A machine shop runs a group of machining centres and load stations day and night. Heavy fixture pallets are still moved between them with hand trucks, so spindles wait and people strain themselves. The shop needs a driverless pallet carrier that follows the signal wire already laid in the floor, fetches a pallet from a station on either side and hands it over at the next. Some aisles are dead ends, so it must run equally well both ways. People walk in the same aisles. Pallets arrive wet, and their coolant must reach neither the electrics nor the floor.

| Item | Target or limit |
|---|---|
| Volume | 40 a year |
| Payload | 1,000 kg with pallet, centre of mass within 50 mm of its middle |
| Travel | at least 0.7 m/s; bumps and dips to 2 mm |
| Size | length to 2,500 mm; width to 1,200 mm, because of parked pallets |
| Empty mass | to 1,400 kg |
| Pallet | 630 mm long in the transfer direction, guided on faces 420 mm apart; holes for a 25 mm pin at its middle and 280 mm to each side |
| Station | slideways 855.5 mm high, starting 530 mm from the aisle's centreline; parked pallet centred at 920 mm |
| Station's locating arms | two from each side, 100 x 16 mm, tops at 585 mm; upright 60° cones, 60 mm base, 24 mm high, on an 870 x 420 mm pattern |
| Stopping error at a station | 10 mm each way, 0.2° |
| Fetching a pallet | within 40 s |
| Supply | 48 V chargers; 8 h between charges |
| Touching a person at full speed | stops before anything rigid arrives |
| Finger gaps | 25 mm, ISO 13854 |
| Cost | EUR 45,000 works cost each; EUR 10,000 for all tooling |

**Design reasoning**

**What the station dictates**

The station's cones are more accurate than any vehicle's stop. So the part that carries the pallet must settle on them, whatever the chassis does. At the worst stop, 10 mm off both ways and turned by 0.2°, a cone 435 mm out and 210 mm along is 10.7 and 11.5 mm off, or 15.7 mm in all.

The parked pallet lies 920 mm out, while the vehicle may be only 600 mm to a side. The transfer has to reach well past its own body.

**A deck that lands and lets go**

A fixed roller deck would be cheaper, but it would meet the slideways with the whole stopping error. I choose a deck that is lowered on to the cones and floats while it lands.

It lies by weight alone on a cross frame, and the frame on a lifted carrier. Acetal bushings slide in crossed slots, 15 mm each way. Flared sockets catch a cone from 17.9 mm off. The deck lands after 40 mm of a 50 mm stroke, and the carrier drops away for the last 10 mm. The jack therefore can't pull the deck down on to a hand.

Raised, four 60° cones under the deck seat in sockets in the chassis and lock the float for the drive. Cones and sockets are case-hardened and ground.

**One jack, two guides**

Hydraulics would need a pump and a lock valve. Four corner jacks would need shafts to keep them level. One 25 kN worm screw jack in the middle locks itself without power. Payload, deck and carrier come to about 1.4 t, or 13.7 kN. The motor gives 4 N m x 24 x 2π x 0.19 / 6 mm = 19 kN.

Two 50 mm rods in bronze bushes take the tilt: 9.81 kN x 50 mm = 490 N m. Lowered, they end 100 mm above the floor. A foot under them would bear nothing once the deck has landed, and would close on the floor.

If the jack stalls against the cones, each cone holds 25 / 4 = 6.25 kN. The deck's two girders then bend with 6.25 kN x 390 mm = 2.44 kN m. Through the windows for their cross beams the modulus is 11,700 mm³, so they see 208 MPa against the 225 at which 20 mm S235 plate yields. This sets their 62 mm depth.

**Reaching 920 mm from a 1,000 mm deck**

Held by its middle hole, the pallet would need 920 mm of pin travel, or 460 mm in each of two stages. The trolley's carriages reach 149 mm from its middle and would run off a 950 mm rail: 460 + 149 = 609 mm, against 475.

So the pin first takes the near hole, which needs 640 mm, or 320 mm a stage. Then 320 + 149 = 469 mm, and the carriages stay on. With the pallet 400 mm out, the pin changes to the middle hole and brings it home.

A 10B chain pulls the trolley. The trolley's pinion runs between a fixed rack and one under the tongue, which doubles the stroke. The pallet's weight stays on two guideways with dry bearing strips, so the tongue only pulls. At a friction of 0.15 that takes 1.5 kN, and the drive gives 5.5 / 2 = 2.75 kN at the pin. At the 6.4 kN peak, a pull round the idler loads it with 12.8 kN; it is rated for 16.

A spring holds the latch pin up and a motor crank presses it down, so a power loss can't free the pallet.

**Running both ways**

A steered front wheel suits one direction. Two driven wheels at mid-length steer by their speed difference, both ways alike. A sealed coil sensor under each end finds the floor's wire. Four sprung castors stand at the corners. At 0.7 kN each they leave the drive wheels (2,255 x 9.81 - 2,800) / 2 = 9.7 kN laden, on tyres rated for 14.7 kN.

Rolling at 2 % takes 442 N, or 31 N m a wheel. Motor and 40:1 gearbox give 90 N m, at 55 rpm. Each wheel shaft has its own pair of taper roller bearings, so the gearbox carries only torque.

**Stopping before it hurts**

The brakes give 9 N m x 40 / 0.14 m = 2.57 kN a wheel, or 2.45 m/s² at 2,100 kg. Relays and brakes take 46 ms. From 0.806 m/s that makes 37 + 133 = 170 mm, so the bumpers are polypropylene bands on spring leaves that yield 200 mm. Strip switches and slack cords sense the touch. Soft safety edges run round the underside of the deck.

On a slippery floor I expect about 195 mm from that speed. The push that trips a switch and the heavier empty mass add some 15, which could take it past 200. So the control caps the speed at 0.72 m/s: 33 + 158 x (0.72 / 0.806)² + 15 = 174 mm.

**Plate for forty a year**

The tooling limit rules out large castings and pressed covers. The chassis is a weldment, mostly of laser-cut S235: 6 mm bulkheads and end plates, with 15 mm only at the wheels and the jack. The covers above the 6 mm skirts are 2 mm DC01. Most pieces repeat by half a turn of the vehicle, so one drawing serves both ends.

Bush and hub seats are bored after welding, and the deck's rail and rack beds and way stands are milled in one setting. Only the wheel centres are cast, in ductile iron, from a small pattern. Shafts, cones and bushes are turned. Motors, gearboxes, jack, castors, rails and switches are bought, and wheels and shuttle share one motor type.

**Power, cables and coolant**

Eight 6 V, 180 Ah lead-acid blocks give 48 V and 8.6 kWh. They lie four to a tray across the body, and each tray draws out to the right.

Cables run in a duct along each side. Slack loops feed the deck, and a cable chain feeds the latch. The wheels stay braked during a transfer.

The deck plate is a pan with a 22 mm rim, sealed screws, cable glands and a drain cock. Curbs round the openings of the top cover keep spills out of the chassis.

**Putting it together and getting back in**

The chassis is welded, bored and painted. Hubs go in from below, then castors, jack, guides and electrical panels. The top cover closes before carrier, float and deck frame go on. The shuttle is built on the deck at the bench. Batteries, doors and bumpers come last.

The end doors open the fuse panels while lamps and sonar heads stay on. The lift motor leaves by the rear door, but only after the leads across that bay are undone.

**Check against the brief**

- Volume: met by process; 40 a year needs no large tooling.
- Payload: to be tested. Lift, wheels and shuttle have margin. At a stalled jack the girders have only 1.1 against yield. The slotted inner cross beams have 1.06: 6.25 kN x 80 mm on 2,250 mm³ is 222 MPa of 235, and more if the middle float bushings bear too. Neither figure counts the deck plate's help. Docked, the pallet would bend these beams with 2.45 kN x 240 mm, or 262 MPa, if all its weight came down the bearers. How it spreads has to be worked out, then measured. Thicker beams and a lower current limit at the lift must give more margin.
- Travel: met, 0.72 m/s with the control's cap. Bumps and dips: to be tested. A pallet 50 mm off centre lengthwise already tilts the vehicle by 490 N m / (4 x 80 N/mm x 660 mm) = 2.3 mm at the castors, so a 2 mm bump reaches the bump stops, 3 mm away, and costs some grip. The grip left has to be worked out, and the stops' gap widened if it is too little.
- Size: met, 2,231 x 1,161 mm over rivet and screw heads.
- Empty mass: estimated at 1,100 kg. The pieces add up to nearer 1,255, still inside 1,400. To be weighed.
- Pallet and station: met. The ways dock at 855.5 mm, and the pin reaches 640 mm. On the way in, the station's arms pass only 9 mm over the cover's curbs, so the floor there must be flat to the brief's 2 mm: with 2.3 mm of tilt, that leaves 4.7.
- Stopping error: met, 15.7 mm against 17.9.
- Fetching: 24 s at rated speeds, before ramps and creep. To be timed.
- Supply: 48 V met. Eight hours allow 860 W on average at 80 % discharge. To be tested.
- Touch at full speed: to be tested. From the capped 0.72 m/s I expect 33 + 106 + 15 = 154 mm of 200 on a dry floor, and 174 on a slippery one.
- Finger gaps: missed in places. The lowered carrier clears the flat cover by 25 mm but a curb by only 20, and it closes fully on the guide bushes, its lower stop. The safety edges stop 25 to 33 mm above the cover when the deck lands on the cones, or 15 to 23 without a station, and must catch an arm first. Over the station's arms they end only 3 mm up, and the docking sockets 5. The control must lower the deck only where a station eye sees its reflector, and whether the edges catch a finger on those arms is to be tested. A bellows round the curb, from cover to carrier, must keep fingers out; whether it folds into 25 mm has to be worked out.
- Coolant: missed during a transfer, when a wet pallet can drip through the 30 mm gap between deck and station. A drip lip on each long side of the deck, short enough to leave the station eye its view, must bridge it and drain into the pan; its reach under the slideways, and its clearance there while the deck is still 40 mm higher, have to be worked out. In a hard stop at 2.45 m/s² the coolant slopes by a quarter, so the 22 mm rim holds only 22 x 88 / 2 x 988 mm³, about 1 litre: the pan needs a covered sump, then a test. The shuttle motor's hood is open at its ends, so the motor's sealing has to be settled too.
- Cost: not costed, neither the EUR 45,000 nor the EUR 10,000 for tooling; both need quotes before release. Laser-cut weldments, repeated pieces, shared motors and bought units serve it.

The model below lacks bellows, drip lip, sump and thicker beams. All four hold up its release: the bellows for hands, the lip and sump for a dry aisle, the beams for the payload.

design.py (build123d, millimetres) builds the pieces and their assembly, and ends with product, the parts list, where each made piece names the folder of its shop programs. Its other words: bodies: what moves as one, the first standing still; joins: how the copies of a body hold; joints: a tree, each at 0 in the pose drawn; stops: copies that meet at the end of a range; couples: gears, screws, belts and cables; followers: pushed along until they touch; rolls: how it runs on the floor; springs: their two ends; cables: drawn only; order: each copy with the way it comes from, and how far; show: about six seconds of the product at work; along: threaded on before the wire is fixed; bends: pressed aside as the other moves; carries: the load of its use; yearly: how many are made in a year; spec: the ratings, loads, sizes and flows of such a product; drives: what moves each axis; tools: tool points with their payload; tolerances: datums, sizes and fits that matter, by piece. Part 1 of 6:

FILE: design.py
"""Wire-guided pallet carrier: two driven side wheels, a lifting and floating deck, a two-stage pallet shuttle.

x runs across the vehicle, y along it, z up. Upright panels count their heights from the floor.
"""

import math
from functools import cache

from build123d import *


# Body
BODY_X, BODY_Y, BODY_TOP = 500, 800, 555  # half width, half length, height
CLEAR, WAIST, SEAM = 60, 315, 2  # ground clearance, top of the chassis plating, gap beside a cover
PLATE, SKIN, COVER, BEND = 6, 2, 2, 8  # chassis plate, doors and hoods, top cover, inside bend radius
EDGE_BREAK = 0.3  # on the cut edges of plates that a hand meets
FRAME_X, FRAME_Y, FRAME_TOP = BODY_X - PLATE, BODY_Y - PLATE, BODY_TOP - COVER
SIDE_Y, MID_Y = 580, 100  # seams between hood, door and centre panel
ARCH_R, SKIRT_FOOT, SKIRT_KNEE, APRON_X = 146, 535, 190, 235
RUB, RUB_L, RUB_Y, RUB_Z = 20, 300, 345, 95
GUSSET, GUSSET_Y = (65, 8), 420
END_SEAM, END_SCREW = 228, 12  # between a corner hood and the end door; the screws stand to each side of it
SIGN, SIGN_AT = (254, 178), (-350, 264)
CORNER_SIGN, CORNER_SIGN_AT = (190, 140), (-687, 415)
TAG, TAG_AT = (130, 90), (390, 335)
LAMP_X, LAMP_Z, LAMP, LAMP_SCREW = 360, 440, (130, 66), 45
LAMP_PLATE, LAMP_PLATE_Z, TOP_PLATE, TOP_PLATE_X = (196, 50), 503, (150, 40), 370
SONAR_X, SONAR_Z, SONAR, SONAR_FACE = 364, 331, (248, 132, 42), 3
SONAR_SCREW, SONAR_HEAD_X, SONAR_LEAD = (112, 41), 50, -35
RECESS_W, RECESS_Z, RECESS_DEPTH, RECESS_SCREW = 110, (230, 345), 55, (85, 280)
PLUG_Z, PLUG_SCREW = 288, 28
BUTTON_X, BUTTON_Z, BUTTON_HOLE = 55, 510, 22.5
LINK_Z, LINK_SCREW = 430, 40

# Chassis
FLOOR, THICK = 8, 15
FLOOR_TOP = CLEAR + FLOOR
BAY_Y, BATTERY_Y = 202, 480  # the drive bay ends, the battery bay ends
FLANGE, FLANGE_HOLE = 55, 38
RAIL, RAIL_WALL, END_RAIL = 50, 5, 10
RAIL_X, RAIL_Y, RAIL_Z = FRAME_X - RAIL / 2, FRAME_Y - RAIL / 2, FRAME_TOP - RAIL / 2
JAMB_Y = (BAY_Y + PLATE - FLANGE_HOLE, BATTERY_Y + FLANGE_HOLE)
SKIRT_SCREW_Z, DOOR_SCREW_Z, MID_SCREW_Y = (110, 280), 345, 60
HOOD_SIDE = [(RAIL_Y, 332), (RAIL_Y, RAIL_Z), (610, RAIL_Z)]
HOOD_FRONT_Z = (420, RAIL_Z)
END_JAMB, END_SCREW_Z = 44, (335, *HOOD_FRONT_Z)
COVER_SIDE_Y, COVER_END_X, COVER_HOLE, COVER_HOLE_R, CURB = (-560, -220, 220, 560), (100, 270), (300, 390), 30, (8, 5)  # a curb's width and height
SHELF_Z, SHELF = 215, 10
SHELF_TOP, SHELF_Y = SHELF_Z + SHELF, (BATTERY_Y + PLATE + FRAME_Y) / 2
BRIDGE_X, BRIDGE_TOP, BRACE_Z = 165, 395, 265
JACK_WINDOW, MOTOR_WINDOW = (220, BRIDGE_TOP + 1), (260, 372)  # width and sill, in the inner and the outer bulkheads
DUCT_X, DUCT_Z, DUCT = 390, 370, (100, 1000, 25)
MARK_Y = 180

# Drives
WHEEL_R, WHEEL_W, RIM_D, TYRE_GRIP = 140, 100, 230, 0.32
MOUNT_X, WHEEL_IN = 345, 40  # inner face of the wheel plate; the wheel's inner face, from there
HUB_D, HUB_L, HUB_FLANGE_D, HUB_FLANGE, HUB_PCD = 110, 80, 170, 40, 140
TAPER_BORE, TAPER_OD, TAPER_T, TAPER_CUP = 45, 85, 20.75, 16  # 30209
CUP_SEATS = (-4, 48)
WEB = (82, 132)
SEAL_D, SEAT_D, STUB_D, STUB_END = 55, 40, 32, -100
WHEEL_KEY, STUB_KEY = (12, 8, 45), (10, 8, 56)  # DIN 6885 A
WHEEL_KEY_Z, STUB_KEY_Z = 105, -68
CAP_D, CAP_H, CAP_PCD, CAP_ANGLES = 130, 20, 100, (60, 180, 300)
HUB_ANGLES, GEARBOX_ANGLES = range(0, 360, 60), (30, 150, 210, 330)
MOTOR_X, NECK, DRIVE_RATIO = 235, 100, 40  # a motor lifts off under the top cover and comes out below, beside its gearbox
MOTOR_D, MOTOR_L, MOTOR_FLANGE, MOTOR_SCREW, BOX_Z = 110, 200, 120, 48, 160

# Castors
CASTOR_X, CASTOR_Y, CASTOR_HOLES, CASTOR_PLATE = 350, 660, (80, 105), 8
CASTOR_R, CASTOR_W, TRAIL, ROCKER, ROCKER_SWING = 75, 80, 50, 95, 5  # on a level floor each rocker stands at mid travel, 8 mm from either stop
ROCKER_ARM, CASTOR_SPRING = (CASTOR_W / 2 + 5, CASTOR_W / 2 + 41), (28, 36)
BUMP, BUMP_GAP = (20, 25), 3  # the coils follow the floor; the bump stops in them take a laden emergency stop, 7 kN a castor, 2 mm short of the steel stop
CASTOR_AXLE = CASTOR_R - SHELF_Z

# Lift and float
LIFT, FLOAT = 50, 15
JACK_LEAD, JACK_RATIO, WORM, JACK_BOLT, JACK_PCD, LANTERN = 6, 24, 45, (92, 40), 66, 225
LIFT_MOTOR_D, LIFT_MOTOR_L = 120, 205
GUIDE, ROD_D, ROD_Z = (95, -140), 50, 150
SLEEVE_D, SLEEVE_BORE, SLEEVE_Z, BUSH_D, BUSH_L, BUSH_LIP = 80, 55, (200, 569), 60, 50, 11
WIPER, SHROUD_D, SHROUD_L = (58, 7), 50, 70  # a bell on the spindle's head slides over a tube on the jack, and laps it by 15 mm or more
FLAG, FLAG_Z, FLAG_T, SWITCH_X = (105, 130), 500, 10, 150
LIMIT_Z = (FLAG_Z + FLAG_T / 2, FLAG_Z - LIFT - FLAG_T / 2)  # where the flag's leading edge ends its travel
FINGER = 25  # ISO 13854: lowered, carrier and docking sockets leave this much over the top cover
CARRIER_Z, CARRIER, LOOP_HOLE = BODY_TOP + FINGER + LIFT, (590, 520), (-100, -110)
SKIM, ROD_SEAT, JACK_SEAT = 1, 60, 96  # depth of a milled seat; the seats under the carrier
PEG, PEG_D, PEG_L, COLLAR_D, COLLAR_L, PAD_D, PAD, FLOAT_PLATE = (250, 210), 16, 28, 40, 14, 80, 5, 8
FLOAT_Z = CARRIER_Z + THICK + PAD
BEAM_Z = FLOAT_Z + FLOAT_PLATE + PAD
PAD_BEAM, STEM_BEAM, GIRDER, GIRDER_X, BEARER_X = (986, 120), (840, 90), (20, 62), 330, 195
STEM, CONE_D, CONE_TIP, CONE_Z, SOCKET_PCD, SOCKET_PLATE = (370, 600), 96, 50, 516, 120, 12  # the tip finds the mouth from 23 mm off
SOCKET_ANGLES, THROAT, STEM_HOLE, SOCKET_W, SOCKET_REACH = range(0, 360, 90), 70, 78, 150, FRAME_X - RAIL - STEM[0]
CONE_H = (CONE_D - CONE_TIP) / 2 / math.tan(math.radians(30))
STEM_D, CONE_BORE, CONE_WASHER = 26, 28, (21, 44, 8)
YAW = math.degrees((THROAT - STEM_D) / 2 / math.hypot(*STEM))  # the deck turns until the stems meet their sockets
DOCK_X, DOCK_D, DOCK_H = 435, 82, BEAM_Z - CARRIER_Z
# A station reaches in from each side with two arms, 16 thick and 100 wide, that end at their 60 degree cones. On the way in, the arms pass 9 mm over the cover's
# curbs and the cones 11 mm under the safety edges. The deck lands 10 mm before the lift's end, with its side edges 3 mm over the arms.
ARM_Z, ARM, DOCK_CONE, LANDING = 569, 16, (60, 24), 40

# Deck
DECK_X, DECK_Y, DECK_TOP, DECK_PLATE, DECK_R, RIM_H = 500, 700, 705, 8, 20, 22
DECK_UNDER = DECK_TOP - DECK_PLATE
DECK_SCREW_Y, DECK_DOWEL_Y = (-540, -320, 320, 540), -400
DRAIN_AT, DRAIN_THREAD, GLAND_D = (445, 60), (16.662, 1.337), 20  # the deck is a tight pan for the pallets' coolant, let off through a G3/8 cock at each charge
GASKET, GASKET_SET = 3, 2  # foam under what stands in the pan, as cut and as squeezed
FASCIA_X, FASCIA_Y, FASCIA_Z, FASCIA_RETURN, FASCIA, FASCIA_BEND = 485, 690, (630, 696), 120, 3, 4
FASCIA_H, FASCIA_MID, FASCIA_SCREW_Z, STOP_Y = FASCIA_Z[1] - FASCIA_Z[0], sum(FASCIA_Z) / 2, (650, 676), 645
EDGE, EDGE_DROP, EDGE_TUBE = 15, 10, (15, 20, 1130)  # safety edges all round the deck, each under a steel back
LEDGE_Z = FASCIA_Z[0] - EDGE_DROP + EDGE
WAY_Y, WAY, STAND, STAND_WALL, STAND_CAP = 210, (630, 60, 40), (494, 80, 150), 8, 3
DOUBLER, DOUBLER_X = (95, 100, 12), (BEARER_X + GIRDER_X) / 2  # midway between bearer and girder, with room for a seam all round
WAY_Z, RETAINER, LIP = DECK_TOP + STAND[2] - SKIM, (30, 25), (12, 10)
LEAD_IN, WAY_RAMP, SIDE_RAMP, LIP_RAMP, LINER = 40, 4, 7, 5, 1.5  # a pallet may come in so much low, aside or high
WAY_SCREW_X, WAY_DOWEL_X, WAY_HOLE_Y, PALLET_SWITCH = (-210, -70, 70, 210), (-140, 140), 15, (255, 8)
GEARBOX_Y, GEARBOX, GEARBOX_W, GEARBOX_FOOT, SHORT_NECK, SHUTTLE_RATIO = -445, 110, 90, (40, 63), 75, 120
HOOD_X, HOOD_L, HOOD_W, HOOD_H, HOOD_SCREW = -135, 320, 176, 157, (130, 108)
DOME_D, DOME_TOP, DOME_SCREW = 124, 914, (40, 13)
BOX, BOX_AT, BOX_HOLE, BOX_SCREW, BOX_LID, BOX_WALL = (240, 160, 90), (170, 450), (135, 415), (128, 60), 10, 3  # the deck's terminal box

# Shuttle and latch
# A 630 mm pallet has latch holes at its middle and 280 mm to each side. By its near hole the pin moves it 920 mm, between
# the middle of the deck and a place 25 mm outside the bumpers. It changes holes with the pallet 400 mm out, so the tongue leaves the deck only on the station's side.
# Tongue, racks, trolley and carriages pass the rim and what stands at it at 25 mm or more; the buffers stand inside the chain's guard.
STAGE, LATCH, PALLET_HOLE, REGRIP = 320, 25, 280, 400  # travel of each stage to either side; stroke of the pin
TRACK_Y, TRACK_W, TRACK_H, LOWER_BLOCK_X, UPPER_BLOCK_X, TROLLEY = -75, 23, 40, 107, 42.5, (280, 52, 30)
LOWER_TRACK, UPPER_TRACK, TRACK_PITCH, BLOCK_HOLES = 950, 830, 60, 35
BED, BED_W, BED_SHOULDER = 5, 35, (8, 3)
BED_TOP = DECK_TOP + BED
TROLLEY_Z = BED_TOP + TRACK_H + TROLLEY[2] / 2
UPPER_SEAT, SEAT_DEPTH, SEAT_Y = BED_TOP + 2 * TRACK_H + TROLLEY[2], 2, (TRACK_Y - TRACK_W / 2, TRACK_Y + 55)
TONGUE_Z, TONGUE, TONGUE_Y = UPPER_SEAT - SEAT_DEPTH, (700, 180, 12), -10
TONGUE_TOP = TONGUE_Z + TONGUE[2]
DOME_Z = TONGUE_TOP - SKIM
MODULE, TEETH, BACKLASH, PINION_W, PINION_BEARING, SHIM = 2.5, 26, 0.15, 26, (20, 42, 12), 2  # 6004
RACK_Y, RACK, RACK_SCREW_X = TRACK_Y + 41, (700, 25, 25), (-290, -190, -90, 90, 190, 290)
YOKE, YOKE_GAP, YOKE_DOWEL, YOKE_WALL, AXLE_L = (176, 42, 54), 75, 75, 74, 90
CHAIN_PITCH, CHAIN_LINKS, CHAIN_W, SPROCKET_TEETH, CHAIN_Y, CHAIN_Z = 15.875, 114, 19.6, 17, -156, 805  # ISO 606 10B-1
SPROCKET_R = CHAIN_PITCH / 2 / math.sin(math.pi / SPROCKET_TEETH)
SPROCKET_X = (CHAIN_LINKS - SPROCKET_TEETH) * CHAIN_PITCH / 4
BRACKET_Y, BRACKET, BRACKET_X, BRACKET_H, BEARING_BOLT = -215, 10, (STAND[0] / 2 + STAND_CAP, 485), 153, 65  # UCFL207
FORK, FORK_X, FORK_GAP, FORK_THROAT, IDLER_PIN = 35, (-16, 71), 22, 53, 16
CHEEK, IDLER_POST_X, IDLER_STAY, STAY_NOSE = 8, BRACKET_X[1] - THICK, (75, 121), 100
CHEEK_Y = (FORK + 1 + CHEEK) / 2
GUARD_Y, GUARD_SCREW_X, FENCE, FENCE_Y = -139, (350, 400), (6, 40), -131
BUFFER, BUFFER_Y, BUFFER_Z, BUFFER_POST = (30, 20), -154, 31, 25
SHAFT_D, SHAFT_L, SHAFT_KEY, SHAFT_KEYS = 35, 330, (10, 8), ((50, 25.5), (53, 292))  # keys: bearing length and place
DOG_SCREW, DOG_DOWEL, DOG_ARM, HEEL = 47, (15, 7), 70, (20, 26)
DOWEL_PILOT = 7.5  # the dowel holes of trolley, yoke and dog, until they are reamed together
HEEL_SWITCH_Y, HOME_X, END_X = -146, DOG_ARM / 2, STAGE + DOG_ARM / 2 - 3  # the edge of the dog's heel meets an end switch 3 mm before the buffer
PIN_D, PIN_COLLAR_Z, PIN_COLLAR, PIN_COLLAR_D, LATCH_BUSH_D = 25, 875, 8, 60, 32
# Half a turn of a crank presses the pin down by its collar; the next half lets the spring raise it, as far as the pallet allows.
CRANK, CRANK_PIN, CRANK_PIN_OUT, LATCH_SPARE = (40, 32), (8, 24), 11, 1  # at each dead centre 1 mm is spare
THROW = (LATCH + LATCH_SPARE) / 2
CRANK_X, CRANK_Z = PIN_COLLAR_D / 2 + 1.5, PIN_COLLAR_Z + PIN_COLLAR + LATCH_SPARE + CRANK_PIN[0] / 2 - THROW
HOUSING_D, HOUSING_X, HOUSING_Z, HOUSING_FLANGE, HOUSING_WALL, HOUSING_SCREW = 48, 48, (-16, 24), 68, 5, 28.5
LATCH_MOTOR, LATCH_SHAFT, LATCH_PILOT, LATCH_PCD, CRANK_SCREW_X = (36, 104), (8, 20), 22, 28, 58
MOTOR_LEAD, ENCODER_LEAD, LATCH_LEAD = (-150, GEARBOX_Y + 15), (210, -560), (-300, 125)
ANCHOR, ANCHOR_AT, ANCHOR_SCREW, TRAIN_D, TRAIN_X = (36, 40, 17), (-230, 125), 14, 14, 160  # the latch's cable chain: end brackets, size and bend
EYE, EYE_AT, EYE_SCREW = (60, 70, 52), (-375, -560), 20

# Bumpers
BUMPER_X, BUMPER_Y, BUMPER_R, BUMPER_END, BUMPER_Z, BAND = 575, 1110, 255, 690, (90, 275), 4
BUMPER_MID, BAND_SLITS, SLIT = sum(BUMPER_Z) / 2, 10, (4, 161)
FACE_W, WARNING, RIVETS = 630, (490, 110), (225, 36)
SPACER, INNER, INNER_H, STRIP, STRIP_Z = 16, 1, 155, (14, 20), 60
CLAMP_Y, CLAMP_Z, STAY_Y, STAY_Z, STRIP_LEAD = 732, 40, 645, (55, 77), 40
# The leaves spring back from 200 mm. From the first touch at 0.72 m/s, a laden stop takes 154 mm on a dry floor, and 174 at a friction of 0.3.
LEAF_H, LEAF_ROOT, LEAF_ELBOW, LEAF_TIP, LEAF_HOLE, BUMPER_LEAD = 60, 120, 460, 200, 15, (150, 258)
CORD_X, CORD_Z, CORD_SWITCH, CORD_SWITCH_Z, CORD_SCREW = 284, 226, (50, 32, 30), 234, 17  # the leaves keep two cords taut; 5 mm of push slackens one

# Batteries and electrics
BATTERY, BATTERY_POST, BATTERY_PITCH, TRAY, STRAP_X = (190, 246, 255), (55, 80), 190, 3, 430
TRAY_Y, FOAM, SIDE_FOAM = (BAY_Y + PLATE + BATTERY_Y) / 2, 4, 7  # 6 and 10 mm foam, as squeezed
TRAY_L, TRAY_W, TRAY_WALL, TRAY_SLOT, HANDLE, LIFTING_HOLE = 910, BATTERY[1] + 2 * (SIDE_FOAM + TRAY), (90, 110), (800, 24), (150, 5), (420, 55, 25)
TRAY_OUT, TRAY_STOP_X, KEEPER, KEEPER_X = 395, 440, (600, 8, 16), 150  # a tray stops with its middle 85 mm inside the runners' ends
PLUNGER, PLUNGER_PIN = (16, 26), (10, 8)  # thread and its length; the pin and its travel
RUNNER, RUNNER_Y, RUNNER_SCREW_X = (960, 30, 6), 100, range(-460, 461, 230)
TRAY_Z = FLOOR_TOP + RUNNER[2]
TRAY_STOP_Z, KEEPER_Z = TRAY_Z + sum(TRAY_WALL) / 2, TRAY_Z + TRAY_WALL[1] + 2
CONNECTOR, CONNECTOR_Y, CONNECTOR_Z, CONNECTOR_POLE = (55, 27), (-55, 25, 85), 173, 14  # height and depth; both ends and the parting
PANEL, PANEL_Y, PANEL_MOUNT, MOUNT_H = (580, 240, 4), 610, (270, 100), 20
PANEL_TOP = SHELF_TOP + MOUNT_H + PANEL[2]
AMPLIFIER, CONVERTER, CONTACTOR, TERMINALS, FUSE, HORN = (45, 170, 115), (80, 140, 45), (60, 66, 90), (45, 76, 45), (40, 110, 40), (70, 70, 40)
AMPLIFIERS_AT, CONVERTER_AT, CONTACTORS_AT, FUSE_AT = [(x, 0) for x in (-225, -165, -105, -45)], (40, 0), [(135, 55), (205, 55)], (265, 0)
TERMINALS_AT, CONTROL_FUSES_AT, HORN_AT, EAR = (135, -55), (205, -55), (225, -55), 8
SAFETY_RELAY, SAFETY_RELAYS_AT = (45, 84, 100), [(135, 58), (195, 58)]
SIGNAL_STRIP, SIGNAL_AT = (36, 150, 40), (-440, -620)
CONTROL_BOARD, CONTROL_AT, RELAY_BOARD, RELAY_AT, STANDOFF, BOARD = (210, 140), (-160, 0), (130, 90), (25, 0), 10, 1.6
CONTROL_PORTS = {"supply": (-84, 58), "battery": (-68, 58), "amplifiers": (-48, 58), "left encoder": (-27, 58), "lift encoder": (-12, 58), "right encoder": (14, 58), "deck": (48, 58), "horn": (82, 58),
                 "front": (-76, -58), "rear": (-36, -58), "front guide": (14, -58), "rear guide": (31, -58), "stop board": (58, -58)}
GUIDE_PORT = (15, -25)
STOP_PORTS = {"supply": (-45, 34), "left brake": (-22, 34), "right brake": (14, 34), "lift brake": (38, 34), "safety relays": (-44, -34), "control": (-20, -34), "amplifiers": (25, -34)}
SENSOR, SENSOR_Y, SENSOR_Z, SENSOR_LID, SENSOR_POST_X = (180, 125, 60), 725, 35, 10, 50
SENSOR_BOARD, SENSOR_FLOOR, LID_SCREW_X, LID_SCREW_Y, SHELF_LEAD = (140, 70), 12, (28, 83), 55, (130, 765)

# Threads and fasteners
PITCH = {3: 0.5, 4: 0.7, 5: 0.8, 6: 1, 8: 1.25, 10: 1.5, 12: 1.75, 14: 2, 16: 2, 20: 2.5, 24: 3}
FREE = {3: 3.4, 4: 4.5, 5: 5.5, 6: 6.6, 8: 9, 10: 11, 12: 13.5, 14: 15.5, 16: 17.5, 20: 22}  # ISO 273, medium
CAP_HEAD = {3: (5.5, 2.5), 4: (7, 3), 5: (8.5, 4), 6: (10, 5), 8: (13, 6), 10: (16, 8), 12: (18, 10), 14: (21, 12)}
BUTTON_HEAD = {4: (7.6, 2.2, 2.5), 5: (9.5, 2.75, 3), 6: (10.5, 3.3, 4), 8: (14, 4.4, 5)}

UP, DOWN, RIGHT, LEFT, FRONT, BACK = (0, 0, 1), (0, 0, -1), (1, 0, 0), (-1, 0, 0), (0, -1, 0), (0, 1, 0)
ON, UNDER = (Align.CENTER, Align.CENTER, Align.MIN), (Align.CENTER, Align.CENTER, Align.MAX)
CUT, SIDES, HALF_TURN, FLIP = Mode.SUBTRACT, (-1, 1), Rot(0, 0, 180), Rot(0, 180, 0)


def at(x=0, y=0, z=0, way=UP):
    """A place on a face that looks along way; on an upright face its own y points up."""
    return Location(Plane((x, y, z), RIGHT if way[2] else (-way[1], way[0], 0), way))


def both(*places):
    """The places, and the same at the other end or side of the vehicle."""
    return [*places, *(HALF_TURN * p for p in places)]


def grid(x, y, z=0, way=UP):
    return [at(i * x, j * y, z, way) for i in SIDES for j in SIDES]


def circle(d, angles, z=0, way=UP):
    return [at(d / 2 * math.cos(math.radians(a)), d / 2 * math.sin(math.radians(a)), z, way) for a in angles]


def row(pitch, length):
    count = int(length // pitch)
    return [(k - (count - 1) / 2) * pitch for k in range(count)]


def on(bases, places):
    return [base * place for base in bases for place in places]


def drill(places, d, depth):
    with Locations(*places):
        Cylinder(d / 2, depth, align=UNDER, mode=CUT)


def tap(places, d, depth):
    """Blind tapped holes, drilled four pitches deeper than their thread."""
    drill(places, d, depth)
    drill(places, d - PITCH[d], depth + 4 * PITCH[d])


def boss(d, low, high, place=Location(), mode=Mode.ADD):
    with Locations(place * Pos(0, 0, low)):
        Cylinder(d / 2, high - low, align=ON, mode=mode)


def block(xs, ys, zs, mode=Mode.ADD):
    with Locations((sum(xs) / 2, sum(ys) / 2, sum(zs) / 2)):
        Box(abs(xs[1] - xs[0]), abs(ys[1] - ys[0]), abs(zs[1] - zs[0]), mode=mode)


def outline(size, radius, plane=Plane.XY, centre=(0, 0)):
    with BuildSketch(plane) as sketch:
        with Locations(centre):
            RectangleRounded(size[0], size[1], radius)
    return sketch.sketch


def slot(travel, width, place, turn=0):
    with BuildSketch(place) as sketch:
        SlotCenterToCenter(travel, width, rotation=turn)
    return sketch.sketch


def half_section(*points):
    """Half the section of a round piece, as (diameter, z)."""
    with BuildSketch(Plane.XZ) as sketch:
        Polygon(*[(d / 2, z) for d, z in points], align=None)
    return sketch.sketch


def folded(points, thickness, radius, plane=Plane.XY):
    """The section of a bent sheet: points on its middle line, and the inside radius of its bends."""
    with BuildSketch(plane) as sketch:
        with BuildLine():
            FilletPolyline(*points, radius=radius + thickness / 2)
        trace(line_width=thickness)
    return sketch.sketch


def channel(half, legs, thickness, radius, plane=Plane.XY):
    """A U by its outer sizes: the back lies on y = 0 and the legs point to +y."""
    x, y = half - thickness / 2, thickness / 2
    return folded([(-x, legs), (-x, y), (x, y), (x, legs)], thickness, radius, plane)


def top_hat(half, height, brim, thickness, radius, plane):
    """A U with its legs turned outward, by its inner sizes: the brims lie on y = 0."""
    x, low, high = half + thickness / 2, thickness / 2, height + thickness / 2
    return folded([(-brim, low), (-x, low), (-x, high), (x, high), (x, low), (brim, low)], thickness, radius, plane)


def brushed(blank, thickness):
    """A plate or bent sheet with its cut outline broken on both faces"""
    with BuildPart() as sheet:
        add(blank)
        faces = [face for face in sheet.faces() if not any(math.isclose(edge.length, thickness, rel_tol=1e-6) for edge in face.edges())]
        edges = [edge for face in faces for edge in face.outer_wire().edges()]
        chamfer([edge for edge in edges if edges.count(edge) == 1], min(EDGE_BREAK, thickness / 4))
    return sheet.part


def level(z):
    return Plane.XY.offset(z)



RUNNERS = [at(0, s * RUNNER_Y) for s in SIDES]


@cache
def make_floor_plate():
    depth = BATTERY_Y + PLATE - BAY_Y
    with BuildPart() as plate:
        extrude(outline((2 * FRAME_X, depth), 3, centre=(0, TRAY_Y - BAY_Y - depth / 2)), FLOOR)
        extrude(outline((50, 80), 10, centre=(0, TRAY_Y - BAY_Y)), FLOOR)  # tongue for the floor-mark sensor
        drill([at(0, TRAY_Y - MARK_Y, FLOOR)], 18, FLOOR)  # M18 x 1
        drill(grid(STRAP_X, RUNNER_Y, FLOOR), 8, FLOOR)
        drill(on(RUNNERS, [at(x, 0, FLOOR) for x in RUNNER_SCREW_X]), 4, FLOOR)
        extrude(outline(TRAY_SLOT, 5), FLOOR, mode=CUT)  # airs and drains the bay
    return plate.part


def bulkhead_plate(window, sill):
    top, face = FRAME_TOP - RAIL, Plane.XZ.offset(-PLATE)
    with BuildPart() as bulkhead:
        extrude(channel(FRAME_X, FLANGE, PLATE, BEND, level(FLOOR_TOP)), top - FLOOR_TOP, UP)
        block((RAIL + 1 - FRAME_X, FRAME_X - RAIL - 1), (0, PLATE), (top, FRAME_TOP))  # bears the top cover between the side rails
        extrude(outline((window, 2 * (top - sill)), 15, face, (0, top)), PLATE, mode=CUT)
        for s in SIDES:
            extrude(outline((DUCT[0] + 1, 90), 3, face, (s * DUCT_X, DUCT_Z + 45)), PLATE, mode=CUT)
            extrude(outline((130, 210), 30, face, (s * 250, 225)), PLATE, mode=CUT)
            drill([at(s * FRAME_X, FLANGE_HOLE, z, (s, 0, 0)) for z in SKIRT_SCREW_Z], 6, PLATE)
            drill([at(s * FRAME_X, FLANGE_HOLE, DOOR_SCREW_Z, (s, 0, 0))], 5, PLATE)
    return bulkhead.part


@cache
def make_bulkhead():
    """The jack's lantern passes its window, and the batteries' gas."""
    return bulkhead_plate(*JACK_WINDOW)


@cache
def make_outer_bulkhead():
    """The lift motor draws off its jack through the window and, once the leads across the rear bay are undone, on over the power panel to the end door."""
    with BuildPart() as bulkhead:
        add(bulkhead_plate(*MOTOR_WINDOW))
        drill([at(s * TRAY_STOP_X, 0, TRAY_STOP_Z, FRONT) for s in SIDES], PLUNGER[0], PLATE)  # M16 x 1.5 on both sides, so that it suits either end
    return bulkhead.part


@cache
def make_tray_keeper():
    """Lies 2 mm over a battery tray's wall, and holds its tail down until the tray is all but out."""
    with BuildPart() as bar:
        Box(*KEEPER, align=ON)
    return bar.part


def wheel_plate_blank():
    with BuildPart() as plate:
        extrude(outline((2 * BAY_Y, 250), 3, centre=(0, 35)), THICK)
        drill([at(z=THICK)], HUB_D, THICK)
        drill(circle(HUB_PCD, HUB_ANGLES, THICK), FREE[12], THICK)
    return plate.part


@cache
def make_wheel_plate():
    return brushed(wheel_plate_blank(), THICK)


@cache
def make_jack_bridge():
    with BuildPart() as plate:
        extrude(outline((2 * BRIDGE_X, 2 * BAY_Y), 3), THICK)
        drill(both(at(*GUIDE, THICK)), SLEEVE_D + 0.4, THICK)
        drill([at(z=THICK)], 50, THICK)
        drill(grid(*JACK_BOLT, THICK), 12, THICK)
    return plate.part


@cache
def make_guide_brace():
    with BuildPart() as plate:
        extrude(outline((2 * BRIDGE_X, 2 * BAY_Y), 3), SHELF)
        drill(both(at(*GUIDE, SHELF)), SLEEVE_D + 0.4, SHELF)
        drill([at(z=SHELF)], 150, SHELF)
    return plate.part


WEB_Z = (BRACE_Z + SHELF, BRIDGE_TOP - THICK)


@cache
def make_bridge_web():
    """Two of them make one box of bridge and brace, so that the jack's load doesn't tilt the guides."""
    with BuildPart() as plate:
        extrude(outline((2 * BAY_Y, WEB_Z[1] - WEB_Z[0]), 3), -FLOOR)
    return plate.part


def guide_sleeve(bore):
    length, seat = SLEEVE_Z[1] - SLEEVE_Z[0], BUSH_L + 2
    with BuildPart() as sleeve:
        revolve(half_section((BUSH_D + 2, 0), (SLEEVE_D, 0), (SLEEVE_D, length), (BUSH_D + 2, length), (bore, length - 1 - (BUSH_D - bore) / 2), (bore, length - seat),
                             (SLEEVE_BORE, length - seat), (SLEEVE_BORE, seat), (bore, seat), (bore, 1 + (BUSH_D - bore) / 2)))
    return sleeve.part


@cache
def make_guide_sleeve():
    """The bush seats of both sleeves are bored in the welded chassis, in line and parallel."""
    return guide_sleeve(BUSH_D)


@cache
def make_switch_bracket():
    height = LIMIT_Z[0] + 22 - BRIDGE_TOP
    with BuildPart() as plate:
        extrude(outline((40, height), 3, centre=(0, height / 2)), PLATE)
        for z in LIMIT_Z:
            extrude(slot(10, 12.4, at(0, z - BRIDGE_TOP), 90), PLATE, mode=CUT)  # each switch is set 5 mm either way
    return plate.part


@cache
def make_castor_shelf():
    half, axis = FRAME_Y - SHELF_Y, SHELF_Y - CASTOR_Y
    with BuildPart() as plate:
        extrude(outline((2 * FRAME_X, 2 * half), BEND), SHELF)
        for s in SIDES:
            extrude(outline((32, 2 * (FLANGE - PLATE) + 2), 4, centre=(s * FRAME_X, half)), SHELF, mode=CUT)  # clears the bulkhead's flange
            drill(on([at(s * CASTOR_X, axis, SHELF)], grid(CASTOR_HOLES[0] / 2, CASTOR_HOLES[1] / 2)), FREE[10], SHELF)
            drill([at(s * SENSOR_POST_X, SHELF_Y - SENSOR_Y, SHELF)], FREE[8], SHELF)
        drill(on([at(0, SHELF_Y - PANEL_Y, SHELF)], grid(*PANEL_MOUNT)), 6, SHELF)
        drill([at(SHELF_LEAD[0], SHELF_Y - SHELF_LEAD[1], SHELF)], 20, SHELF)
        drill(on([at(SIGNAL_AT[0], SHELF_Y + SIGNAL_AT[1], SHELF)], ears(SIGNAL_STRIP)), 4, SHELF)
    return plate.part


def recess_opening(plane):
    return outline((RECESS_W, RECESS_Z[1] - RECESS_Z[0]), 28, plane, (0, sum(RECESS_Z) / 2))


def end_plate_blank():
    legs = BODY_Y - SIDE_Y - SEAM
    with BuildPart() as plate:
        extrude(channel(BODY_X, legs, PLATE, BEND, level(CLEAR)), WAIST - CLEAR, UP)
        extrude(recess_opening(Plane.XZ.offset(-PLATE)), PLATE, mode=CUT)
        for s in SIDES:
            extrude(outline((2 * (BODY_X + 50 - APRON_X), 2 * SHELF_Z), 25, Plane.XZ.offset(-legs), (s * (BODY_X + 50), 0)), legs, mode=CUT)  # castor arch
            drill([at(s * SONAR_X + i * SONAR_SCREW[0], 0, SONAR_Z - SONAR_SCREW[1], FRONT) for i in SIDES], 5, PLATE)
            drill([at(s * SONAR_X, 0, SONAR_Z + SONAR_LEAD, FRONT), at(s * BUMPER_LEAD[0], 0, BUMPER_LEAD[1], FRONT)], 16, PLATE)
            drill([at(s * RECESS_SCREW[0], 0, RECESS_SCREW[1], FRONT)], 5, PLATE)
            drill([at(s * LEAF_ROOT, 0, BUMPER_MID + i * LEAF_HOLE, FRONT) for i in SIDES], 6, PLATE)
            drill([at(s * CORD_X + i * CORD_SCREW, 0, CORD_SWITCH_Z, FRONT) for i in SIDES], 4, PLATE)
            drill([at(s * BODY_X, BODY_Y - STAY_Y, BUMPER_MID + z, (s, 0, 0)) for z in STAY_Z], 6, PLATE)
    return plate.part


@cache
def make_end_plate():
    return brushed(end_plate_blank(), PLATE)


def box_tube(size, wall, radius, plane):
    with BuildSketch(plane) as sketch:
        RectangleRounded(size[0], size[1], radius)
        RectangleRounded(size[0] - 2 * wall, size[1] - 2 * wall, radius - wall, mode=CUT)
    return sketch.sketch


@cache
def make_post():
    with BuildPart() as post:
        extrude(box_tube((RAIL, RAIL), RAIL_WALL, BEND, level(SHELF_TOP)), FRAME_TOP - SHELF_TOP)
        for way in (RIGHT, FRONT):  # both faces have all holes, so that one post suits every corner
            drill([at(way[0] * RAIL / 2, way[1] * RAIL / 2, z, way) for z in (HOOD_SIDE[0][1], *HOOD_FRONT_Z)], 5, RAIL_WALL)
    return post.part


@cache
def make_side_rail():
    half = FRAME_Y - RAIL
    with BuildPart() as rail:
        extrude(box_tube((RAIL, RAIL), RAIL_WALL, BEND, Plane.XZ), half, both=True)
        drill([at(RAIL / 2, s * y, 0, RIGHT) for s in SIDES for y in (MID_SCREW_Y, *JAMB_Y, HOOD_SIDE[2][0])], 5, RAIL_WALL)
        drill([at(0, y, RAIL / 2) for y in COVER_SIDE_Y], 5, RAIL_WALL)
    return rail.part


@cache
def make_end_rail():
    with BuildPart() as rail:
        Box(2 * (FRAME_X - RAIL), RAIL, END_RAIL, align=UNDER)
        drill([at(s * x) for s in SIDES for x in COVER_END_X], 5, END_RAIL)
    return rail.part


@cache
def make_end_jamb():
    with BuildPart() as jamb:
        block((-END_JAMB / 2, END_JAMB / 2), (0, PLATE), (SHELF_TOP, FRAME_TOP - END_RAIL))
        drill([at(s * END_SCREW, 0, z, FRONT) for s in SIDES for z in END_SCREW_Z], 5, PLATE)
    return jamb.part


@cache
def make_lintel():
    with BuildPart() as plate:
        extrude(outline((2 * (BAY_Y + PLATE - FLANGE), 50), 2), PLATE)
        drill([at(s * MID_SCREW_Y, 0, PLATE) for s in SIDES], 5, PLATE)
    return plate.part


@cache
def make_socket_plate():
    with BuildPart() as plate:
        extrude(outline((2 * SOCKET_REACH, SOCKET_W), 6), SOCKET_PLATE)
        drill([at(z=SOCKET_PLATE)], 102, SOCKET_PLATE)
        drill(circle(SOCKET_PCD, SOCKET_ANGLES, SOCKET_PLATE), FREE[8], SOCKET_PLATE)
    return plate.part


@cache
def make_socket_rib():
    """Spans the flat of the side rail, whose wall alone wouldn't bear a stalled jack."""
    flat, length = RAIL / 2 - BEND, 2 * SOCKET_REACH
    with BuildPart() as rib:
        with BuildSketch(Plane.XZ):
            Polygon((0, flat), (-length, flat), (-length, -3), (-30, -flat), (0, -flat), align=None)
        extrude(amount=SHELF / 2, both=True)
    return rib.part


@cache
def make_cable_duct():
    with BuildPart() as duct:
        extrude(channel(DUCT[0] / 2, DUCT[2], SKIN, SKIN, Plane.XZ), DUCT[1] / 2, both=True)
    return duct.part


# ---------------------------------------------------------------- covers

@cache
def make_skirt():
    """A kick plate; with the door above it, it comes off to draw a battery tray."""
    end = SIDE_Y - SEAM
    with BuildPart() as skirt:
        with BuildSketch() as sketch:
            Polygon((-SKIRT_FOOT, CLEAR), (SKIRT_FOOT, CLEAR), (end, SKIRT_KNEE), (end, WAIST), (-end, WAIST), (-end, SKIRT_KNEE), align=None)
            with Locations((0, WHEEL_R / 2)):
                SlotCenterToCenter(WHEEL_R, 2 * ARCH_R, rotation=90, mode=CUT)
            fillet(sketch.vertices().group_by(Axis.Y)[0], 8)
        extrude(amount=PLATE)
        drill([at(s * y, z, PLATE) for s in SIDES for y in JAMB_Y for z in SKIRT_SCREW_Z], FREE[6], PLATE)
    return skirt.part


@cache
def make_rub_rail():
    with BuildPart() as rail:
        with BuildSketch(Plane.XZ):
            Polygon((-RUB_L / 2, 0), (RUB_L / 2, 0), (RUB_L / 2 - RUB, RUB), (RUB - RUB_L / 2, RUB), align=None)
        extrude(amount=RUB / 2, both=True)
    return rail.part


@cache
def make_rail_gusset():
    with BuildPart() as gusset:
        with BuildSketch(Plane.YZ):
            Polygon((0, 0), (GUSSET[0], 0), (GUSSET[0], 5), (5, RUB), (0, RUB), align=None)
        extrude(amount=GUSSET[1] / 2, both=True)
    return gusset.part


def side_panel(width):
    return outline((width, FRAME_TOP - WAIST - SEAM), 3, centre=(0, (FRAME_TOP + WAIST + SEAM) / 2))


@cache
def make_door():
    with BuildPart() as door:
        extrude(side_panel(SIDE_Y - MID_Y - 2 * SEAM), SKIN)
        drill([at(s * (JAMB_Y[1] - JAMB_Y[0]) / 2, z, SKIN) for s in SIDES for z in (DOOR_SCREW_Z, RAIL_Z)], FREE[5], SKIN)
    return door.part


@cache
def make_centre_panel():
    with BuildPart() as panel:
        extrude(side_panel(2 * MID_Y), SKIN)
        drill([at(s * MID_SCREW_Y, z, SKIN) for s in SIDES for z in (DOOR_SCREW_Z, RAIL_Z)], FREE[5], SKIN)
        drill([at(s * LINK_SCREW, LINK_Z, SKIN) for s in SIDES], FREE[5], SKIN)
        drill([at(0, LINK_Z, SKIN)], 14, SKIN)
    return panel.part


HOOD_FRONT = [(RAIL_X, z) for z in HOOD_FRONT_Z] + [(END_SEAM + END_SCREW, z) for z in END_SCREW_Z]


@cache
def make_hood():
    half, nose, mid = FRAME_X + SKIN, FRAME_Y + SKIN, SKIN / 2
    with BuildPart() as hood:
        extrude(folded([(-END_SEAM - SEAM / 2, mid), (mid - half, mid), (mid - half, nose - SIDE_Y - 2 * SEAM)], SKIN, BEND, level(WAIST + SEAM)), FRAME_TOP - WAIST - SEAM, UP)
        drill([at(i * LAMP_SCREW - LAMP_X, 0, LAMP_Z, FRONT) for i in SIDES], FREE[5], SKIN)
        drill([at(-LAMP_X, 0, LAMP_Z, FRONT)], 14, SKIN)
        drill([at(-x, 0, z, FRONT) for x, z in HOOD_FRONT], FREE[5], SKIN)
        drill([at(-half, nose - y, z, LEFT) for y, z in HOOD_SIDE], FREE[5], SKIN)
    return hood.part


@cache
def make_mirrored_hood():
    with BuildPart() as hood:
        mirror(make_hood(), about=Plane.YZ)
    return hood.part


END_DOOR_SCREWS = [at(s * (END_SEAM - END_SCREW), z, SKIN) for s in SIDES for z in END_SCREW_Z]


@cache
def make_end_door():
    """Opens the bay of an electrical panel, with its fuses, while lamps and sonar heads stay on."""
    with BuildPart() as door:
        extrude(side_panel(2 * END_SEAM - SEAM), SKIN)
        extrude(recess_opening(Plane.XY), SKIN, mode=CUT)
        drill([at(x, BUTTON_Z, SKIN) for x in (-BUTTON_X, 0, BUTTON_X)], BUTTON_HOLE, SKIN)
        drill(END_DOOR_SCREWS, FREE[5], SKIN)
    return door.part


COVER_SCREWS = [at(s * RAIL_X, y) for s in SIDES for y in COVER_SIDE_Y] + [p for x in COVER_END_X for p in grid(x, RAIL_Y)]


@cache
def make_top_cover():
    with BuildPart() as cover:
        extrude(outline((2 * (FRAME_X + SKIN), 2 * (FRAME_Y + SKIN)), BEND + SKIN), -COVER)
        extrude(outline(COVER_HOLE, COVER_HOLE_R), -COVER, mode=CUT)  # jack, guides and cable loops
        drill(grid(*STEM), STEM_HOLE, COVER)
        drill(COVER_SCREWS, FREE[5], COVER)
    return cover.part


@cache
def make_cover_curb():
    """Welded tight round the opening: what is spilt on the cover runs off its outer edges."""
    width, height = CURB
    with BuildPart() as curb:
        extrude(outline((COVER_HOLE[0] + 2 * width, COVER_HOLE[1] + 2 * width), COVER_HOLE_R + width), height)
        extrude(outline(COVER_HOLE, COVER_HOLE_R), height, mode=CUT)
    return curb.part


@cache
def make_stem_curb():
    width, height = CURB
    with BuildPart() as curb:
        boss(STEM_HOLE + 2 * width, 0, height)
        boss(STEM_HOLE, 0, height, mode=CUT)
    return curb.part


def placard(size, thickness=1):
    with BuildPart() as plate:
        extrude(outline(size, 5), thickness)
    return plate.part


@cache
def make_safety_sign():
    return placard(SIGN)


@cache
def make_corner_sign():
    return placard(CORNER_SIGN)


@cache
def make_battery_tag():
    return placard(TAG)


@cache
def make_lamp_plate():
    return placard(LAMP_PLATE)


@cache
def make_corner_plate():
    return placard(TOP_PLATE, SKIN)


SONAR_POCKET = (200, 104, 36)


@cache
def make_sonar_housing():
    depth = SONAR[2]
    with BuildPart() as housing:
        extrude(outline(SONAR, 6), depth)
        extrude(outline(SONAR_POCKET, 14, level(depth)), -SONAR_POCKET[2], mode=CUT)
        drill([at(s * SONAR_SCREW[0], -SONAR_SCREW[1], depth) for s in SIDES], FREE[5], depth)
        tap([at(s * SONAR_SCREW[0], SONAR_SCREW[1], depth) for s in SIDES], 5, 15)
        drill([at(0, SONAR_LEAD, depth)], 22, depth)
    return housing.part


@cache
def make_sonar_panel():
    with BuildPart() as panel:
        extrude(outline(SONAR, 6), SONAR_FACE)
        drill(grid(*SONAR_SCREW, SONAR_FACE), FREE[5], SONAR_FACE)
        drill([at(s * SONAR_HEAD_X, 0, SONAR_FACE) for s in SIDES], 60.4, SONAR_FACE)
    return panel.part


@cache
def make_plug_recess():
    with BuildPart() as recess:
        extrude(top_hat(RECESS_W / 2 + 3, RECESS_DEPTH, RECESS_SCREW[0] + 12, SKIN, SKIN, level(RECESS_Z[0] - 3)), RECESS_Z[1] - RECESS_Z[0] + 8, UP)
        drill([at(s * RECESS_SCREW[0], 0, RECESS_SCREW[1], FRONT) for s in SIDES], FREE[5], SKIN)
        drill([at(0, RECESS_DEPTH, PLUG_Z + s * PLUG_SCREW, FRONT) for s in SIDES], FREE[5], SKIN)
        drill([at(0, RECESS_DEPTH, PLUG_Z, FRONT)], 34, SKIN)
    return recess.part


# ---------------------------------------------------------------- bumpers

@cache
def make_bumper_band():
    legs, height = BUMPER_Y - BUMPER_END, BUMPER_Z[1] - BUMPER_Z[0]
    with BuildPart() as band:
        extrude(channel(BUMPER_X, legs, BAND, BUMPER_R - BAND), height / 2, both=True)
        for s in SIDES:
            for k in range(BAND_SLITS):  # the slits leave the corners as supple ribs
                with Locations(Pos(s * (BUMPER_X - BUMPER_R), BUMPER_R) * Rot(0, 0, s * 90 * (k + 0.5) / BAND_SLITS) * Pos(0, -BUMPER_R)):
                    Box(SLIT[0], 4 * BAND, SLIT[1], mode=CUT)
            drill([at(s * BUMPER_X, BUMPER_Y - CLAMP_Y, i * CLAMP_Z, (s, 0, 0)) for i in SIDES], FREE[6], BAND)
            drill([at(s * RIVETS[0], 0, i * RIVETS[1], FRONT) for i in SIDES], 4.2, BAND)
    return band.part


INSET = BAND + SPACER


def inner_band_blank():
    half = BUMPER_X - INSET
    with BuildPart() as band:
        extrude(channel(half, BUMPER_Y - INSET - BUMPER_END - 10, INNER, BUMPER_R - INSET - INNER), INNER_H / 2, both=True)
        for s in SIDES:
            drill([at(s * half, BUMPER_Y - INSET - CLAMP_Y, i * CLAMP_Z, (s, 0, 0)) for i in SIDES], FREE[6], INNER)
            drill([at(s * LEAF_TIP, 0, i * LEAF_HOLE, FRONT) for i in SIDES], 4.2, INNER)
            drill([at(s * STRIP_LEAD, 0, i * STRIP_Z, FRONT) for i in SIDES], 10, INNER)
            drill([at(s * CORD_X, 0, CORD_Z - BUMPER_MID, FRONT)], 5.2, INNER)
    return band.part


@cache
def make_inner_band():
    return brushed(inner_band_blank(), INNER)


@cache
def make_bumper_spacer():
    with BuildPart() as spacer:
        Box(50, INNER_H, SPACER, align=UNDER)
        drill([at(0, s * CLAMP_Z) for s in SIDES], FREE[6], SPACER)
    return spacer.part


@cache
def make_band_clamp():
    with BuildPart() as strip:
        extrude(outline((40, INNER_H), 4), SKIN)
        drill([at(0, s * CLAMP_Z, SKIN) for s in SIDES], FREE[6], SKIN)
    return strip.part


@cache
def make_bumper_stay():
    """Turned over, it serves the other side."""
    out, step = BUMPER_X - INSET - INNER - BODY_X, STAY_Y - BUMPER_END + PLATE / 2
    with BuildPart() as stay:
        extrude(folded([(PLATE / 2, 20), (PLATE / 2, step), (out - PLATE / 2, step), (out - PLATE / 2, STAY_Y - CLAMP_Y - 25)], PLATE, BEND), 90, both=True)
        drill([at(PLATE, 0, s * z, RIGHT) for s in SIDES for z in STAY_Z], FREE[6], PLATE)
        drill([at(out, STAY_Y - CLAMP_Y, s * CLAMP_Z, RIGHT) for s in SIDES], 6, PLATE)
    return stay.part


def bumper_leaf_blank():
    reach, mid = BUMPER_Y - INSET - INNER - BODY_Y, INNER / 2
    with BuildPart() as leaf:
        extrude(folded([(LEAF_ROOT - 20, -mid), (LEAF_ROOT + 40, -mid), (LEAF_ELBOW, -reach / 2), (LEAF_TIP + 40, mid - reach), (LEAF_TIP - 20, mid - reach)], INNER, 8), LEAF_H / 2, both=True)
        drill([at(LEAF_ROOT, -INNER, s * LEAF_HOLE, FRONT) for s in SIDES], FREE[6], INNER)
        drill([at(LEAF_TIP, -reach, s * LEAF_HOLE, FRONT) for s in SIDES], 4.2, INNER)
    return leaf.part


@cache
def make_bumper_leaf():
    return brushed(bumper_leaf_blank(), INNER)


@cache
def make_face_plate():
    with BuildPart() as plate:
        extrude(outline((FACE_W, BUMPER_Z[1] - BUMPER_Z[0]), 5), SKIN)
        drill(grid(*RIVETS, SKIN), 4.2, SKIN)
    return plate.part


@cache
def make_warning_plate():
    with BuildPart() as plate:
        extrude(outline(WARNING, 5), 1)
        drill(grid(*RIVETS, 1), 4.2, 1)
    return plate.part


# ---------------------------------------------------------------- drive hubs: z points outward from the wheel plate's inner face

INNER_CONE, OUTER_CONE = CUP_SEATS[0] - TAPER_T, CUP_SEATS[1] + TAPER_T
LOCK_HOLE = at(0, HUB_FLANGE_D / 2, INNER_CONE - 5, BACK)

@cache
def make_hub_housing():
    """The bearing nut is set with an axial socket, and its lock screw is reached through the plugged hole."""
    spigot, seat, (inner, outer) = HUB_D - 0.1, TAPER_OD - 0.04, CUP_SEATS  # the cups are pressed in, N7
    with BuildPart() as housing:
        revolve(half_section((seat + 2, -HUB_FLANGE), (HUB_FLANGE_D - 2, -HUB_FLANGE), (HUB_FLANGE_D, 1 - HUB_FLANGE), (HUB_FLANGE_D, 0), (spigot, 0), (spigot, HUB_L - 1),
                             (spigot - 2, HUB_L), (seat + 2, HUB_L), (seat, HUB_L - 1), (seat, outer), (76, outer), (76, inner), (seat, inner), (seat, 1 - HUB_FLANGE)))
        tap(circle(HUB_PCD, HUB_ANGLES), 12, 24)
        tap(circle(HUB_PCD, GEARBOX_ANGLES, -HUB_FLANGE, DOWN), 10, 19)
        drill([LOCK_HOLE], 10, 14)
        drill([LOCK_HOLE], 10 - PITCH[10], HUB_FLANGE_D / 2)
    return housing.part


def key_seat(d, z):
    """Where a parallel key lies on a shaft along z: on the side of +y, sunk to the standard depth."""
    return at(0, d / 2 - 5, z, BACK) * Rot(0, 0, 90)


SHAFT_NOSE, JOURNAL_Z = WEB[1] + 13, INNER_CONE + 4
JOURNAL, WHEEL_FIT, STUB_FIT = TAPER_BORE + 0.02, SEAT_D - 0.04, STUB_D - 0.04  # m6 for the cones; the keyed hubs slide on


@cache
def make_wheel_shaft():
    seat, stub, thread_end = WHEEL_FIT, STUB_FIT, INNER_CONE - 11.25
    with BuildPart() as shaft:
        revolve(half_section((0, STUB_END), (stub - 2, STUB_END), (stub, STUB_END + 1), (stub, thread_end), (TAPER_BORE - 3, thread_end), (TAPER_BORE, thread_end + 1.5),  # M45 x 1.5
                             (TAPER_BORE, JOURNAL_Z - 0.1), (JOURNAL, JOURNAL_Z), (JOURNAL, OUTER_CONE), (SEAL_D, OUTER_CONE), (SEAL_D, WEB[0] - 1), (SEAL_D - 2, WEB[0]), (seat, WEB[0]), (seat, WEB[1] - 4), (seat - 2, WEB[1] - 3),
                             (35, WEB[1] - 3), (35, SHAFT_NOSE - 1.5), (32, SHAFT_NOSE), (0, SHAFT_NOSE)))  # M35 x 1.5
        for key, d, z in ((WHEEL_KEY, SEAT_D, WHEEL_KEY_Z), (STUB_KEY, STUB_D, STUB_KEY_Z)):
            extrude(slot(key[2] - key[0], key[0], key_seat(d, z)), key[1], mode=CUT)
    return shaft.part


RIM_BORE, WHEEL_OUT, SHOULDER_D, SHOULDER_Z = 200, WHEEL_IN + WHEEL_W, 234, WHEEL_IN - 15


@cache
def make_wheel_centre():
    rim = RIM_D + TYRE_GRIP  # the tyre's steel band is pressed on, up to the shoulder
    with BuildPart() as centre:
        revolve(half_section((RIM_BORE, SHOULDER_Z), (SHOULDER_D, SHOULDER_Z), (SHOULDER_D, WHEEL_IN), (rim, WHEEL_IN), (rim, WHEEL_OUT - 2), (rim - 2, WHEEL_OUT), (RIM_BORE, WHEEL_OUT),
                             (RIM_BORE - 10, WEB[1]), (SEAT_D, WEB[1]), (SEAT_D, WEB[0] + 1), (SEAT_D + 2, WEB[0]), (RIM_BORE - 10, WEB[0])))
        block((0, SEAT_D / 2 + 3.3), (-WHEEL_KEY[0] / 2, WHEEL_KEY[0] / 2), WEB, CUT)  # DIN 6885 keyway
        tap(circle(CAP_PCD, CAP_ANGLES, WEB[1]), 6, 13)
    return centre.part


@cache
def make_hub_cap():
    with BuildPart() as cap:
        revolve(half_section((60, 0), (CAP_D, 0), (CAP_D, CAP_H - 8), (CAP_D - 16, CAP_H), (0, CAP_H), (0, CAP_H - 5), (60, CAP_H - 5)))
        drill(circle(CAP_PCD, CAP_ANGLES, CAP_H), FREE[6], CAP_H)
        drill(circle(CAP_PCD, CAP_ANGLES, CAP_H), 11, 6)
    return cap.part


# ---------------------------------------------------------------- lift, float and centring

WIPER_Z = BUSH_LIP - WIPER[1]


@cache
def make_guide_bush():
    fit, bore = BUSH_D + 0.09, ROD_D + 0.16  # the bore closes to about 0.08 of play when the bush is pressed in
    with BuildPart() as bush:
        revolve(half_section((WIPER[0] + 1, BUSH_LIP), (76, BUSH_LIP), (76, 0), (fit, 0), (fit, 1 - BUSH_L), (fit - 1, -BUSH_L), (bore, -BUSH_L),
                             (bore, WIPER_Z - 1), (bore + 2, WIPER_Z), (WIPER[0], WIPER_Z), (WIPER[0], BUSH_LIP - 0.5)))
    return bush.part


ROD_L = CARRIER_Z + SKIM - ROD_Z


@cache
def make_guide_rod():
    with BuildPart() as rod:
        Cylinder(ROD_D / 2, ROD_L, align=ON)
        chamfer(rod.edges().filter_by(GeomType.CIRCLE), 1)
        tap([at(z=ROD_L)], 20, 42)
    return rod.part


FLAG_L = CARRIER_Z - FLAG_Z


@cache
def make_lift_flag():
    with BuildPart() as flag:
        revolve(half_section((0, -FLAG_T / 2), (30, -FLAG_T / 2), (30, FLAG_T / 2), (16, FLAG_T / 2), (16, FLAG_L), (10, FLAG_L), (10, FLAG_L + 13), (8, FLAG_L + 14), (0, FLAG_L + 14)))  # M10 tip
    return flag.part


SLOT_W = COLLAR_D + 0.4
SLOT_L = 2 * FLOAT - 0.4


PEGS, GUIDE_PEGS, CLAMP_HOLES = grid(*PEG), both(at(0, -PEG[1])), grid(190, 100, THICK)


@cache
def make_carrier():
    with BuildPart() as plate:
        extrude(outline(CARRIER, 40), THICK)
        for peg in PEGS:
            extrude(slot(SLOT_L, SLOT_W, peg, 90), THICK, mode=CUT)
        drill(circle(JACK_PCD, range(45, 360, 90), THICK), FREE[10], THICK)
        drill(both(at(*GUIDE, THICK)), FREE[20], THICK)  # the rods find their places in the bushes before their screws are tightened
        drill([at(*FLAG, THICK)], 10, THICK)
        drill([at(*LOOP_HOLE, THICK)], 70, THICK)
        drill(CLAMP_HOLES, FREE[6], THICK)  # hold it on the mill
        drill(both(at(*GUIDE, way=DOWN)), ROD_SEAT, SKIM)  # three seats in one plane
        drill([at(way=DOWN)], JACK_SEAT, SKIM)
    return plate.part


@cache
def make_float_frame():
    """It lies on the carrier, and the deck on it, by weight alone: the jack can't pull the deck down on to a station or a hand."""
    with BuildPart() as plate:
        extrude(outline(CARRIER, 40), FLOAT_PLATE)
        extrude(outline((420, 360), 50), FLOAT_PLATE, mode=CUT)
        drill(on([at(z=FLOAT_PLATE)], PEGS + GUIDE_PEGS), PEG_D, FLOAT_PLATE)
    return plate.part


PEG_GRIP = PEG_D - 0.08
